**Battery fuse link, blade type, size 00: product brief**

**Who needs it, and why**
- Builders and operators of solar storage, UPS and telecom plant need to protect batteries and their cables.
- The link opens once on a fault and is then replaced, using the standard insulated handle.

**Electrical duty**
- 160 A, 80 V DC, class gBat to IEC 60269-7.
- Breaks 50 kA at L/R 3 ms and also clears modest battery overloads. No flame or molten metal may escape.
- Pre-arcing I²t: 35,000 A²s at most, to protect the equipment downstream.
- Heat loss at 160 A: 15.5 W at most, which our customers' holders accept. Plain size 00 bases accept 12 W, so say whether they can be used at full load.

**Must fit (IEC 60269-2, size 00)**
- Blades 15 x 6 mm, pushed edge first into sprung jaws; 78.5 ±1.5 mm over their ends.
- Handle lugs 47 ±1.5 mm apart at their middles, with heads 10 ±0.5 mm wide and necks 6 mm wide.
- Handle shoulders 35 ±0.8 mm above the blades' lower edge; lug tops 10 mm higher.
- Room for an intact link: 54 mm long between the jaws, 30 mm wide, 60 mm high.
- The base's covers give the touch protection.

**Handling**
- Withstands a 250 N pull from the handle, shared by both lugs.
- Mass: 210 g at most.
- Shows from the front that it has operated, by a movement of at least 5 mm, with no outside supply.

**Environment**
- Indoor cabinets, -5 to 40 °C.

**Volume and making**
- 200,000 links a year.
- We are a fuse maker with a press shop, machining, moulding, welding and assembly lines. Outside firms supply castings, springs, technical ceramics, fasteners, plating, wire and print.

## Design

**What has to melt, and when**

A direct current has no natural zero. On a short circuit the link must raise an arc voltage above the battery's 80 V and hold it until the current is gone. An empty body would leave copper vapour hanging in the gap, so I fill it with dry quartz sand, which cools the arc and takes up the vapour.

Two limits squeeze the copper. Copper melts at about 116,000 A²s for a section of 1 mm², and this grows with the square of the section. The 35,000 A²s limit therefore allows √(35,000/116,000) = 0.55 mm² at the narrowest place. Less copper means more heat, and I have 15.5 W. I choose 0.50 mm², which melts at 0.5² x 116,000 = 29,000 A²s.

One strip 0.2 mm thick would give that section. Two strips of 0.1 mm give the same section with twice the surface against the sand, so I use two, each 11 mm wide. Each has two rows of five necks, 0.5 mm wide: 2 x 5 x 0.5 x 0.1 = 0.50 mm² a row. Between the blades' feet a strip is about 40 mm long, measured along its folds. The pair gives 1.75e-5 x 40 / 2.2 = 0.32 milliohm, and the holes and end pieces bring it to an estimated 0.38. At 160 A that is 9.7 W cold, and about 14 W once the copper is warm.

A modest overload would have to bring bare copper to red heat before it parted. A tin bead therefore lies in a groove across each strip, 0.5 mm from the holes on either side. It melts at about 230 °C, runs into the necks and dissolves them. I estimate it at 150 °C at full load.

Two more folds, bare of tin, let each strip stretch. Heat growth is about 36 mm x 17e-6 x 100 K = 0.06 mm, and the body's length varies too. Without the folds the necks would take that strain.

**Two live ends on one ceramic block**

The body must insulate, stand the arc's heat and hold its pressure. I choose steatite, extruded with one section throughout, fired, and ground at both ends by a ceramics works. The 54 mm between the jaws, less two screw heads, plates and gaskets at 4.3 mm an end, leaves 45.4 mm, so the body is 45 mm long. It is 29.5 x 46 mm with a 19 x 35 mm cavity. The strips stand 3.4 mm from the side walls, with sand between.

Long bolts from end to end would clamp the plates well, but they would join the two live ends. Instead, four 2.9 x 9.5 mm tapping screws enter each end, in 2.6 mm holes that run the body's full length. Each reaches 7.6 mm into the ceramic, so opposite tips stay 29.8 mm apart. Their crests bite 0.15 mm a side. The plate holes are 3.8 mm, because a fired body's hole pattern can shift by 2%.

Blade, plate and lug could be one copper piece. But each plate holds about 1.95 cm³, and copper in both would add 2 x 1.95 x 6.2 = 24 g to a 189 g link, past the 210 g limit. I separate them: copper where current flows, and 1.5 mm aluminium 5052-H32 for plate and lug, which carry the handle's force but hardly any current. The covers allow both to be live.

The joint between them must take that force, or it would reach the strips. Each blade has a foot, 12 x 18.5 x 5 mm, seated on the plate's bare inner face, inside the gasket's window. In front, a split punch swells the root into the slot and raises two lips, each 4 mm long. The jaws grip about 9.6 mm out from the plate's middle, so 125 N gives 1.20 N m. Over the 9.25 mm from the foot's end to its middle, that puts 130 N on the lips. They overlap the slot's edge by 0.425 mm, so the aluminium sees 130 / (2 x 4 x 0.425) = 38 MPa.

The blade is extruded forward from a copper slug, its foot upset, then silver plated. Its lower edge tapers to lead into the jaws. The plates are blanked and formed in press tools. Lug and shoulders step 0.4 mm toward the body, and a shallow rib runs down each lug. A fibre gasket, 0.5 mm thick and squeezed to 0.4 mm, lies between plate and ceramic. Its shape serves both ends and comes off a steel-rule die.

**Letting the sand in and keeping it there**

One plate has a 4.4 mm filling hole above the blade's foot, opening straight into the cavity. A screw plug would find little thread in 1.5 mm sheet. A drawn brass cup is pressed in instead, 0.1 mm oversize, and a ring is swelled out behind a collar formed on the plate.

**A flag held down by a wire**

A pin through the top of the body would need a cross hole in the ceramic, and the body would no longer be a plain extrusion. I put the indicator on the other end plate: a folded leaf of 0.12 mm stainless spring strip, riveted on two pegs formed from the plate. A 0.15 mm nickel-chromium wire runs from the flag through the sand to the opposite blade's foot and holds the flag flat.

The wire has about 1.1e-3 x 43 / 0.0177 = 2.7 ohms, against less than a milliohm in the strips, so it carries some 30 mA at full load. When the strips open, the battery's voltage lies across it and it melts. The flag then opens by 30°, and its tip moves 13 x sin 30° = 6.5 mm. Its end is dipped red on both faces. Held down, flag and wire stand 2.39 mm off the plate, just under the 2.4 mm screw heads.

**Order of assembly**

1. A jig holds both blades in line. The strips are spot welded to the flanks of their feet, and the tin is soldered in.
2. The first gasket and the indicator plate go over one blade, which is staked. The spring is riveted on.
3. The wire is threaded and welded to the far foot, then drawn taut and welded to the flag. This must happen in the open.
4. The unit slides into the body and four screws go in.
5. The second gasket and the filling plate follow, with their screws. The second foot is drawn onto its plate and staked.
6. Sand is poured, vibrated and topped up. The plug goes in and is swelled.
7. Resistance and blade alignment are measured, and a polyester rating label goes on the flat top.

**Against the brief**

- **Interfaces:** met. Blades are 15 x 6 mm and 79 mm over their ends, against 78.5 ±1.5. Lugs are 46.5 mm apart, against 47 ±1.5, with 10 mm heads and 6 mm necks. Shoulders are at 35 mm and lug tops 10 mm higher.
- **Room:** 53.6 mm long against 54 and 59 mm high against 60, both met at nominal size. The length leaves only 0.4 mm for the grinding of the body and the squeeze of the gaskets. The 29.5 mm width is met at nominal size, but 2% of firing scatter would take it to 30.1 mm, so the body's order must cap it at 30.
- **I²t:** 29,000 A²s worked out, to be confirmed by test.
- **Loss:** about 14 W estimated against 15.5 W. That gap is too small for an estimate to settle, so the limit isn't shown to be met until the loss is measured, on links with the thinnest strip and narrowest necks. It is over 12 W, so a plain size 00 base is not suitable at full load.
- **Breaking 50 kA, overload clearing and containment:** to be tested.
- **Pull:** by sums the lugs hold, with 14 MPa of tension in a 6 x 1.5 mm neck at 125 N and 125 x 0.4 / 2.25 = 22 MPa of bending from its step, against a yield of 195 MPa, and so do the lips. The screws' grip in the fired holes, which takes the joint's moment, is to be tested.
- **Mass:** met, 189 g by sums.
- **Indicator:** 6.5 mm against 5 mm, by geometry. Once out, the flag reaches past the room allowed for an intact link, just above the blade. Its clearance from jaws and covers is to be tested in each base.
- **Temperature:** to be tested. I expect end plates near 100 °C at full load.
- **Volume:** the press, extrusion and die work all suit 200,000 a year. The assembly line's cycle time, with the wire's threading, the welds and eight screws, has yet to be worked out.

The weak spot still open is a drop onto a lug. A flat neck folds at about 6 x 1.5² / 4 x 195 = 660 N mm, and the rib adds little. Thicker plates would resist better, but 2 mm sheet on this body would take the length over the screw heads to 54.6 mm. It needs a 44 mm body, so before release I have to ask you what drop the link must survive.

design.py (build123d, millimetres) builds the pieces and their assembly, and ends with product, the parts list, where each made piece names the folder of its shop programs. Its other words: bodies: what moves as one, the first standing still; joins: how the copies of a body hold; flexible: thin and springy; order: each copy with the way it comes from, and how far; show: about six seconds of the product at work; stands: false if it is held, hung or bolted down; mounted: what a wall, door or bench holds; set: formed after fitting; in_place: wound, tied or threaded where it sits; limbs: a latch, tab or flap that bends as part of its piece; carries: the load of its use; yearly: how many are made in a year; spec: the ratings, loads, sizes and flows of such a product.

FILE: design.py
"""NH00 blade fuse link, 160 A, 80 V DC, class gBat."""
from math import atan, cos, degrees, radians, sin, sqrt, tan

from build123d import *


# Faces that meet the base and the handle: IEC 60269-2, size 00
LENGTH = 79
BLADE_H, BLADE_T = 15, 6
SHOULDER_RISE, LUG_RISE = 35, 10  # blade's lower edge to shoulder, shoulder to lug's top
LUG_W, NECK_W, NECK_H = 10, 6, 3

# Body: fired steatite, bought to size
BODY_L, BODY_W, BODY_H, BODY_R, BODY_EDGE = 45, 29.5, 46, 5, 0.4
CAVITY_W, CAVITY_H, CAVITY_R = 19, 35, 9
PILOT_D = 2.6  # only the screws' crests bite in the fired hole
AXIS_Z = 21.5
LABEL_L, LABEL_W, LABEL_R, LABEL_T = 38, 18, 2, 0.1

# Screws: ST2.9 x 9.5 pan head with a T10 recess, on the centres of the body's corners
HEAD_D, HEAD_H, RECESS_D = 5.5, 2.4, 2.8
SCREW_D, SCREW_L, RECESS_DEPTH = 2.9, 9.5, 1.3
SCREW_PITCH = (BODY_W - 2 * BODY_R, BODY_H - 2 * BODY_R)

# End pieces are drawn about the blade's axis: x across, y up, z outward
MID_Y = BODY_H / 2 - AXIS_Z
SCREWS = [(i * SCREW_PITCH[0] / 2, MID_Y + j * SCREW_PITCH[1] / 2) for i in (-1, 1) for j in (-1, 1)]
PLATE_T, PLATE_INSET = 1.5, 0.5
SLOT_PLAY = 0.15  # until the blade is staked
SCREW_HOLE_D = 3.8  # takes up 2% of firing scatter in the body's holes
PLATE_W, PLATE_R = BODY_W - 2 * PLATE_INSET, BODY_R - PLATE_INSET
SHOULDER_W, SLOPE_Y, NOTCH_W, NOTCH_H = 21, 21.5, 2.2, 3
SHOULDER_Y = SHOULDER_RISE - BLADE_H / 2
HALF_OUTLINE = [  # x, y, corner radius
    (PLATE_W / 2, PLATE_INSET - AXIS_Z, PLATE_R), (PLATE_W / 2, SLOPE_Y, 5), (SHOULDER_W / 2, SHOULDER_Y, 1),
    (NECK_W / 2 + NOTCH_W, SHOULDER_Y, 0.8), (NECK_W / 2 + NOTCH_W, SHOULDER_Y - NOTCH_H, 1),
    (NECK_W / 2, SHOULDER_Y - NOTCH_H, 1), (NECK_W / 2, SHOULDER_Y + NECK_H, 0.8),
    (LUG_W / 2, SHOULDER_Y + NECK_H, 0.8), (LUG_W / 2, SHOULDER_Y + LUG_RISE, 1.5)]
STEP_H, STEP_RUN = 0.4, 1  # lug and shoulders step toward the body, along its top edge and corners
RIB_Y, RIB_L, RIB_W, RIB_H, RIB_SLOPE = 30.5, 10, 1, 0.5, 30  # the crest; it runs through the neck's root into the step
FILL_Y, FILL_D = 13.5, 4.4
COLLAR_D, COLLAR_H, FILL_SINK_D = 5.7, 1.2, 5.2
WIRE_HOLE_D = 1.5
PEG_X, PEG_Y, PEG_D, PEG_H, PEG_HEAD_D = 4, 16, 2, 0.9, 2.7
PEGS = [(-PEG_X, PEG_Y), (PEG_X, PEG_Y)]
GASKET_T, GASKET_SEAT = 0.5, 0.4  # free, and as the screws squeeze it
GASKET_HOLE_D = 3  # the screws cut their own room in the fibre

# Blade: staked metal to metal, with its foot on the bare plate inside the gasket's window
FOOT_H, FOOT_W, FOOT_T, FOOT_R = 18.5, 12, 5, 3
NOSE_ANGLE, NOSE_R, NOSE_BLEND = 35, 1.5, 7  # the lower edge leads into the jaws
BLADE_EDGE = 0.2
STAKE_L, STAKE_W, STAKE_H = 4, 0.8, 0.5  # chisel marks, drawn as square lips and pits

# Element: 2 strips x 5 necks x 0.5 x 0.1 = 0.5 mm2 a row; 0.38 milliohm cold. The link is rated to IEC 60269-7
# with a loss of 15.5 W at 160 A, for holders that accept so much; it gives about 14 W, with the tin at 150 C
STRIP_T, STRIP_L = 0.1, 44.5
NECKS, NECK_GAP, NECK_HOLE_D, ROW_X = 5, 0.5, 1.7, 2.4  # a row on each lip of the tin's groove
GROOVE_DEPTH, GROOVE_ANGLE, GROOVE_R = 1.2, 45, 0.3
RELIEF_X, RELIEF_DEPTH = 12, 2  # two bare folds take up heat growth and the body's tolerance
GROOVES = [(-RELIEF_X, RELIEF_DEPTH), (0, GROOVE_DEPTH), (RELIEF_X, RELIEF_DEPTH)]
STRIP_W = NECKS * (NECK_GAP + NECK_HOLE_D)
NECK_HOLES = [(x, (k - NECKS / 2) * STRIP_W / NECKS) for x in (-ROW_X, ROW_X) for k in range(NECKS + 1)]
SOLDER_SINK = 0.05

# Plug
FLANGE_D, PLUG_T, PLUG_R, PLUG_TIGHT = 7, 0.3, 0.6, 0.1
PLUG_DEPTH, RING_H, RING_R = 5, 0.3, 0.7  # a ring, swelled out behind the collar, locks the plug in

# Indicator
LEAF_T, LEAF_R, FOLD_Y, FOLD_R = 0.12, 1, 9.3, 1
BASE_W, BASE_H, FLAG_W, FLAG_L, FLAG_SWING = 14, 7, 5, 13, 30
PINHOLE_D, PEG_PLAY = 0.3, 0.2
WIRE_D, WIRE_Y, WIRE_TAIL = 0.15, 17, 4
FLAG_Z = 2 * (FOLD_R + LEAF_T)

GASKET_X = BODY_L / 2 - (GASKET_T - GASKET_SEAT) / 2
PLATE_X = BODY_L / 2 + GASKET_SEAT
FACE_X = PLATE_X + PLATE_T
BLADE_L = LENGTH / 2 - PLATE_X


def mirrored(half):
    return half + [(-x, y, r) for x, y, r in reversed(half)]


def rounded(corners):
    """A face from corners (x, y, radius)."""
    with BuildSketch() as outline:
        Polygon(*[c[:2] for c in corners], align=None)
        for x, y, r in corners:
            fillet(vertices().sort_by_distance((x, y, 0))[0], r)
    return outline.sketch


def blade_corners(play=0):
    """The blade's section, larger by play: round on top, tapered to a nose below."""
    tilt, half_t = radians(NOSE_ANGLE), (BLADE_T + play) / 2
    apex = NOSE_R - BLADE_H / 2 - (NOSE_R + play / 2) / sin(tilt)
    flank = [(half_t, apex + half_t / tan(tilt), NOSE_BLEND + play / 2), (half_t, (BLADE_H + play) / 2, half_t)]
    return [(0, apex, NOSE_R + play / 2), *mirrored(flank)]


def make_body():
    with BuildPart() as body:
        with BuildSketch(Plane.YZ):
            RectangleRounded(BODY_W, BODY_H, BODY_R)
        extrude(amount=BODY_L / 2, both=True)
        with BuildSketch(Plane.YZ), GridLocations(*SCREW_PITCH, 2, 2):
            Circle(PILOT_D / 2)
        extrude(amount=BODY_L / 2, both=True, mode=Mode.SUBTRACT)
        chamfer(faces().filter_by(Axis.X).edges(), BODY_EDGE)
        with BuildSketch(Plane.YZ):
            RectangleRounded(CAVITY_W, CAVITY_H, CAVITY_R)
        extrude(amount=BODY_L / 2, both=True, mode=Mode.SUBTRACT)
    return body.part


def make_blade(staked=True):
    with BuildPart() as blade:
        extrude(rounded(blade_corners()), amount=BLADE_L)
        fillet(edges().group_by(Axis.Z)[-1], BLADE_EDGE)
        with BuildSketch():
            RectangleRounded(FOOT_W, FOOT_H, FOOT_R)
        extrude(amount=-FOOT_T)
        if staked:  # while a gripper draws the foot onto the plate, a split punch closes on the root, swells it into the slot and raises two lips
            extrude(rounded(blade_corners(SLOT_PLAY)), amount=PLATE_T)
            with Locations((0, 0, PLATE_T + STAKE_W / 2)), PolarLocations((BLADE_T + STAKE_H) / 2, 2):
                Box(STAKE_H, STAKE_L, STAKE_W)
                with Locations((-STAKE_H, 0, STAKE_W)):
                    Box(STAKE_H, STAKE_L, STAKE_W, mode=Mode.SUBTRACT)
    return blade.part


def plate_form(level):
    """All that lies on the body's side of a plate's inner skin (level 0) or its outer skin (level PLATE_T)."""
    top, flare = MID_Y + BODY_H / 2 - PLATE_INSET, 2 * (STEP_H + RIB_H) / tan(radians(RIB_SLOPE))
    with BuildPart() as form:
        with BuildSketch(Plane.XY.offset(level - STEP_H)):
            Rectangle(2 * BODY_W, 2 * BODY_H)
        extrude(amount=-level - 3 * PLATE_T)
        with BuildSketch(Plane.XY.offset(level - STEP_H)):
            RectangleRounded(BODY_W + 2 * STEP_RUN, 2 * (top + STEP_RUN), BODY_R + STEP_RUN)
        extrude(amount=STEP_H, taper=degrees(atan(STEP_RUN / STEP_H)))
        with BuildSketch(Plane.XY.offset(level).rotated((0, 180, 0))), Locations((0, RIB_Y)):
            SlotOverall(RIB_L + flare, RIB_W + flare, rotation=90)
        extrude(amount=STEP_H + RIB_H, taper=90 - RIB_SLOPE, mode=Mode.SUBTRACT)
    return form.part


def end_plate():
    """What both plates share: outline, step, lug rib, blade slot and screw holes."""
    with BuildPart() as plate:
        add(plate_form(PLATE_T))
        add(plate_form(0), mode=Mode.SUBTRACT)
        with BuildSketch():
            add(rounded(mirrored(HALF_OUTLINE)))
            add(rounded(blade_corners(SLOT_PLAY)), mode=Mode.SUBTRACT)
            with Locations(SCREWS):
                Circle(SCREW_HOLE_D / 2, mode=Mode.SUBTRACT)
        extrude(amount=PLATE_T, both=True, mode=Mode.INTERSECT)
    return plate.part


def make_filling_plate():
    with BuildPart() as plate:
        add(end_plate())
        with BuildSketch(), Locations((0, FILL_Y)):
            Circle(COLLAR_D / 2)
        extrude(amount=-COLLAR_H)
        with Locations((0, FILL_Y, PLATE_T)):
            CounterSinkHole(FILL_D / 2, FILL_SINK_D / 2, counter_sink_angle=90)
    return plate.part


def make_indicator_plate(riveted=True):
    with BuildPart() as plate:
        add(end_plate())
        with Locations((0, WIRE_Y)):
            Hole(WIRE_HOLE_D / 2)
        with BuildSketch(), Locations(PEGS):  # half-sheared: a pit inside, a peg outside
            Circle(PEG_D / 2)
        extrude(amount=PEG_H, mode=Mode.SUBTRACT)
        with BuildSketch(Plane.XY.offset(PLATE_T)), Locations(PEGS):
            Circle(PEG_D / 2)
        extrude(amount=LEAF_T if riveted else PEG_H)
        if riveted:
            with BuildSketch(Plane.XY.offset(PLATE_T + LEAF_T)), Locations(PEGS):
                Circle(PEG_HEAD_D / 2)
            extrude(amount=(PEG_H - LEAF_T) * (PEG_D / PEG_HEAD_D) ** 2)
    return plate.part


def make_gasket():
    with BuildPart() as gasket:
        with BuildSketch():
            with Locations((0, MID_Y)):
                RectangleRounded(PLATE_W, BODY_H - 2 * PLATE_INSET, PLATE_R)
                RectangleRounded(CAVITY_W, CAVITY_H, CAVITY_R, mode=Mode.SUBTRACT)
            with Locations(SCREWS):
                Circle(GASKET_HOLE_D / 2, mode=Mode.SUBTRACT)
        extrude(amount=GASKET_T)
    return gasket.part


def make_element_strip():
    slope = tan(radians(GROOVE_ANGLE))
    folds = [at for x, depth in GROOVES for at in ((x - depth / slope, 0), (x, -depth), (x + depth / slope, 0))]
    with BuildPart() as strip:
        with BuildSketch(Plane.XZ.shift_origin((0, 0, STRIP_T / 2))):
            with BuildLine():
                FilletPolyline((-STRIP_L / 2, 0), *folds, (STRIP_L / 2, 0), radius=GROOVE_R + STRIP_T / 2)
            trace(line_width=STRIP_T)
        extrude(amount=STRIP_W / 2, both=True)
        with Locations(NECK_HOLES):
            Hole(NECK_HOLE_D / 2)
    return strip.part


def make_solder_bead():
    """Tin wire, as it lies melted in the strip's groove."""
    tilt = radians(GROOVE_ANGLE)
    floor = STRIP_T / 2 + STRIP_T / 2 / cos(tilt) - GROOVE_DEPTH
    half_w = (-SOLDER_SINK - floor) / tan(tilt)
    with BuildPart() as bead:
        with BuildSketch(Plane.XZ):
            Polygon((0, floor), (half_w, -SOLDER_SINK), (-half_w, -SOLDER_SINK), align=None)
            fillet(vertices().sort_by(Axis.Y)[0], GROOVE_R)
        extrude(amount=STRIP_W / 2, both=True)
    return bead.part


def plug_form(wall, reach, depth=PLUG_DEPTH, swelled=True):
    """All that lies above the plug's outer skin (wall 0) or its inner skin (wall PLUG_T), out to the radius reach."""
    r, sunk = (FILL_D + PLUG_TIGHT) / 2 - wall, RING_R - RING_H
    with BuildPart() as form:
        with BuildSketch(Plane.XZ):
            Polygon((0, wall - depth), (r, wall - depth), (r, wall), (reach, wall), (reach, depth), (0, depth), align=None)
            fillet(vertices().sort_by_distance((r, wall - depth, 0))[0], PLUG_R + PLUG_T - wall)
            fillet(vertices().sort_by_distance((r, wall, 0))[0], PLUG_R + wall)
            if swelled:
                with Locations((r + wall - sunk, -PLATE_T - COLLAR_H - sqrt(RING_R ** 2 - sunk ** 2))):
                    Circle(RING_R - wall)
        revolve(axis=Axis.Z)
    return form.part


def make_plug(depth=PLUG_DEPTH, swelled=True):
    with BuildPart() as plug:
        add(plug_form(0, FLANGE_D / 2, depth, swelled))
        add(plug_form(PLUG_T, FLANGE_D, depth, swelled), mode=Mode.SUBTRACT)
    return plug.part


def make_indicator_spring():
    """Drawn as the wire holds it; relaxed, the flag stands FLAG_SWING further open."""
    with BuildPart() as leaf:
        with BuildSketch(Plane.YZ):
            with BuildLine():
                leg = Line((PEG_Y, LEAF_T / 2), (FOLD_Y, LEAF_T / 2))
                fold = JernArc(leg @ 1, leg % 1, FOLD_R + LEAF_T / 2, -180)
                Line(fold @ 1, fold @ 1 + (FLAG_L, 0))
            trace(line_width=LEAF_T)
        extrude(amount=FLAG_W / 2, both=True)
        fillet(edges().filter_by(Axis.Z).group_by(Axis.Y)[-1], LEAF_R)
        with BuildSketch():
            with Locations((0, PEG_Y)):
                SlotOverall(BASE_W, BASE_H)
            with Locations(PEGS):
                Circle((PEG_D + PEG_PLAY) / 2, mode=Mode.SUBTRACT)
        extrude(amount=LEAF_T)
        with Locations((0, WIRE_Y)):
            Hole(PINHOLE_D / 2)
    return leaf.part


def make_indicator_wire():
    """Along z, from the body's middle: one tail lies on the opposite blade's foot, the other is bent over on the flag."""
    foot_y, foot_z, flag_z = (FOOT_H + WIRE_D) / 2, FOOT_T - PLATE_X, FACE_X + FLAG_Z + WIRE_D / 2
    with BuildPart() as wire:
        with BuildLine(Plane.YZ) as path:
            FilletPolyline((foot_y, foot_z - WIRE_TAIL), (foot_y, foot_z), (WIRE_Y, FACE_X), (WIRE_Y, flag_z), (WIRE_Y - WIRE_TAIL, flag_z),
                           radius=WIRE_D)
        with BuildSketch(Plane.XY.offset(foot_z - WIRE_TAIL)), Locations((0, foot_y)):
            Circle(WIRE_D / 2)
        sweep(path=path.line)
    return wire.part


def make_screw():
    with BuildPart() as screw:
        with BuildSketch(Plane.XZ):
            with BuildLine():
                Polyline((HEAD_D / 3, HEAD_H), (0, HEAD_H), (0, -SCREW_L), (SCREW_D / 10, -SCREW_L), (SCREW_D / 2, 0.8 * SCREW_D - SCREW_L),
                         (SCREW_D / 2, 0), (HEAD_D / 2, 0), (HEAD_D / 2, HEAD_H / 2))
                TangentArc((HEAD_D / 2, HEAD_H / 2), (HEAD_D / 3, HEAD_H), tangent=(0, 1))
            make_face()
        revolve(axis=Axis.Z)
        with BuildSketch(Plane.XY.offset(HEAD_H)):
            Circle(RECESS_D / 2)
            with PolarLocations(0.54 * RECESS_D, 6):
                Circle(0.18 * RECESS_D, mode=Mode.SUBTRACT)
        extrude(amount=-RECESS_DEPTH, mode=Mode.SUBTRACT)
    return screw.part


def make_label():
    with BuildPart() as label:
        with BuildSketch():
            RectangleRounded(LABEL_L, LABEL_W, LABEL_R)
        extrude(amount=LABEL_T)
    return label.part


def make_sand(immersed):
    with BuildPart() as sand:
        with BuildSketch(Plane.YZ.shift_origin((0, 0, BODY_H / 2))):
            RectangleRounded(CAVITY_W, CAVITY_H, CAVITY_R)
        extrude(amount=PLATE_X, both=True)
        add(immersed, mode=Mode.SUBTRACT)
    return sand.part


def near(x):
    return Location(Plane((x, 0, AXIS_Z), x_dir=(0, 1, 0), z_dir=(1, 0, 0)))


def far(x):
    return Rot(0, 0, 180) * near(x)


if __name__ == "__main__":
    blade, gasket, strip, bead, screw = make_blade(), make_gasket(), make_element_strip(), make_solder_bead(), make_screw()
    flanks = [Pos(0, 0, AXIS_Z) * Rot(side, 0, 0) * Pos(0, 0, FOOT_W / 2) for side in (90, -90)]
    blades = [end(PLATE_X) * blade for end in (near, far)]
    strips, beads = [at * strip for at in flanks], [at * bead for at in flanks]
    filling_plate = near(PLATE_X) * make_filling_plate()
    filler = near(FACE_X) * Pos(0, FILL_Y)
    wire = far(0) * make_indicator_wire()
    assembly = Compound(children=[
        Pos(0, 0, BODY_H / 2) * make_body(),  # Body-1
        *blades,  # Blade
        *strips,  # Element strip
        *beads,  # Solder bead
        *[end(GASKET_X) * gasket for end in (near, far)],  # Gasket
        filling_plate,  # Filling plate-1
        far(PLATE_X) * make_indicator_plate(),  # Indicator plate-1
        *[end(FACE_X) * Pos(at) * screw for end in (near, far) for at in SCREWS],  # Screw
        far(FACE_X) * make_indicator_spring(),  # Indicator spring-1
        wire,  # Indicator wire-1
        make_sand([*blades, *strips, *beads, wire, filling_plate, filler * plug_form(0, FLANGE_D / 2)]),  # Sand-1
        filler * make_plug(),  # Plug-1
        Pos(0, 0, BODY_H) * make_label(),  # Label-1
    ])

OUT_NEAR, OUT_FAR = [1, 0, 0], [-1, 0, 0]
product = {
    "name": "NH00 fuse link 160 A 80 V DC",
    "yearly": 200000,
    "pieces": {
        "Body": {"bought": "steatite fuse body NH00, ends ground", "material": "ceramic", "finish": "#e4e3d8 ceramic", "grams": 88},
        "Blade": {"folder": "blade", "material": "copper", "finish": "silver", "set": True},
        "Element strip": {"folder": "element_strip", "material": "copper", "finish": "copper"},
        "Solder bead": {"bought": "tin solder wire Sn99, 1.2 mm", "material": "tin", "finish": "tin", "grams": 0.09},
        "Gasket": {"folder": "gasket", "material": "felt", "finish": "grey felt"},  # compressible mineral-fibre sheet
        "Filling plate": {"folder": "filling_plate", "material": "aluminium 5052-H32", "finish": "aluminium"},
        "Indicator plate": {"folder": "indicator_plate", "material": "aluminium 5052-H32", "finish": "aluminium", "set": True},
        "Screw": {"bought": "TAPPING 2.9x9.5", "finish": "zinc steel"},  # its crests jam in the fired hole rather than cut a full thread
        # The flag's end is dipped red, on both faces; base, fold and the wire's seat are bare steel
        "Indicator spring": {"folder": "indicator_spring", "material": "stainless spring steel 301", "finish": "red paint", "flexible": True},
        "Indicator wire": {"bought": "resistance wire NiCr 80/20, 0.15 mm", "material": "nickel-chromium", "finish": "steel", "grams": 0.01,
                           "flexible": True},
        "Sand": {"bought": "dry quartz sand, 0.2 to 0.5 mm", "material": "sand", "finish": "#d9c398 sand", "grams": 40},  # loose grains, drawn as a solid
        "Plug": {"folder": "plug", "material": "brass C260", "finish": "brass", "set": True},
        "Label": {"folder": "label", "material": "PET", "finish": "white plastic"},
    },
    "bodies": {"link": ["Body-1"]},
    "joins": [
        *[[f"Element strip-{i}", f"Blade-{j}", "weld"] for i in (1, 2) for j in (1, 2)],  # series spot welds, both electrodes on the strip
        *[[f"Solder bead-{i}", f"Element strip-{i}", "solder"] for i in (1, 2)],
        ["Blade-1", "Filling plate-1", "stake"],
        ["Blade-2", "Indicator plate-1", "stake"],
        ["Indicator spring-1", "Indicator plate-1", "stake"],
        ["Indicator wire-1", "Blade-1", "weld"],  # resistance spot weld, on top of the foot
        ["Indicator wire-1", "Indicator spring-1", "weld"],  # resistance spot weld, on the flag
        ["Plug-1", "Filling plate-1", "press"],
        ["Plug-1", "Filling plate-1", "stake"],  # a ring swelled from inside, not a peened end
        ["Label-1", "Body-1", "glue"],
    ],
    # The wire holds the flag at 0 with 1.2 N, at 0.44% strain; the range ends where the leaf is relaxed, its tip 6.5 further out.
    # Fold and legs bend, taken as a hinge
    "limbs": [{"name": "flag", "of": "Indicator spring-1",
               "box": [[-FLAG_W, FOLD_Y, FLAG_Z / 2], [FLAG_W, FOLD_Y + FLAG_L + 1, FLAG_Z + 1]],
               "at": [LEAF_T / 2 - FACE_X - FLAG_Z, 0, AXIS_Z + FOLD_Y], "axis": [0, -1, 0], "range": [0, FLAG_SWING]}],
    "order": [
        {"group": "element", "steps": [  # in the open; a jig holds both blades in line until the last screw is tight
            {"put": ["Blade-2"]},
            {"put": ["Element strip-1"], "from": [0, -1, 0], "travel": 15},
            {"put": ["Blade-1"], "from": [0, 1, 0], "travel": 15},
            {"put": ["Element strip-2"], "from": [0, 1, 0], "travel": 15},
            {"put": ["Solder bead-1"], "from": [0, -1, 0], "travel": 15},
            {"put": ["Solder bead-2"], "from": [0, 1, 0], "travel": 15},
            {"put": ["Gasket-2"], "from": OUT_FAR, "travel": 25},
            {"put": ["Indicator plate-1"], "from": OUT_FAR, "travel": 25},
            {"put": ["Indicator spring-1"], "from": OUT_FAR, "travel": 25},
            {"put": ["Indicator wire-1"], "in_place": "threaded"}]},  # welded to the foot, then drawn taut and welded to the flag, which is held flat
        {"put": ["Body-1"]},
        {"put": ["@element"], "from": OUT_FAR, "travel": 70},
        {"put": [f"Screw-{i}" for i in (5, 6, 7, 8)], "from": OUT_FAR, "travel": 15},
        {"put": ["Gasket-1"], "from": OUT_NEAR, "travel": 25},
        {"put": ["Filling plate-1"], "from": OUT_NEAR, "travel": 25},
        {"put": [f"Screw-{i}" for i in (1, 2, 3, 4)], "from": OUT_NEAR, "travel": 15},
        {"put": ["Sand-1"], "in_place": "poured"},
        {"put": ["Plug-1"], "from": OUT_NEAR, "travel": 20},
        {"put": ["Label-1"], "from": [0, 0, 1], "travel": 20},
    ],
    "show": [{"move": {"flag": 0}, "seconds": 2}, {"move": {"flag": FLAG_SWING}, "seconds": 0.5}, {"move": {"flag": FLAG_SWING}, "seconds": 3.5}],
    "stands": False,
    "mounted": ["Blade-1", "Blade-2"],  # in use the sprung jaws of a size 00 base grip them by friction
    "carries": [{"on": [plate], "newtons": 125, "way": [0, 0, 1]} for plate in ("Filling plate-1", "Indicator plate-1")],  # the handle's pull
    "spec": {"volts": 80, "size": [LENGTH, BODY_W, AXIS_Z + SHOULDER_Y + LUG_RISE], "grams": 190,
             "celsius": [-5, 100]},  # from a cold room to the end plates at full load
}
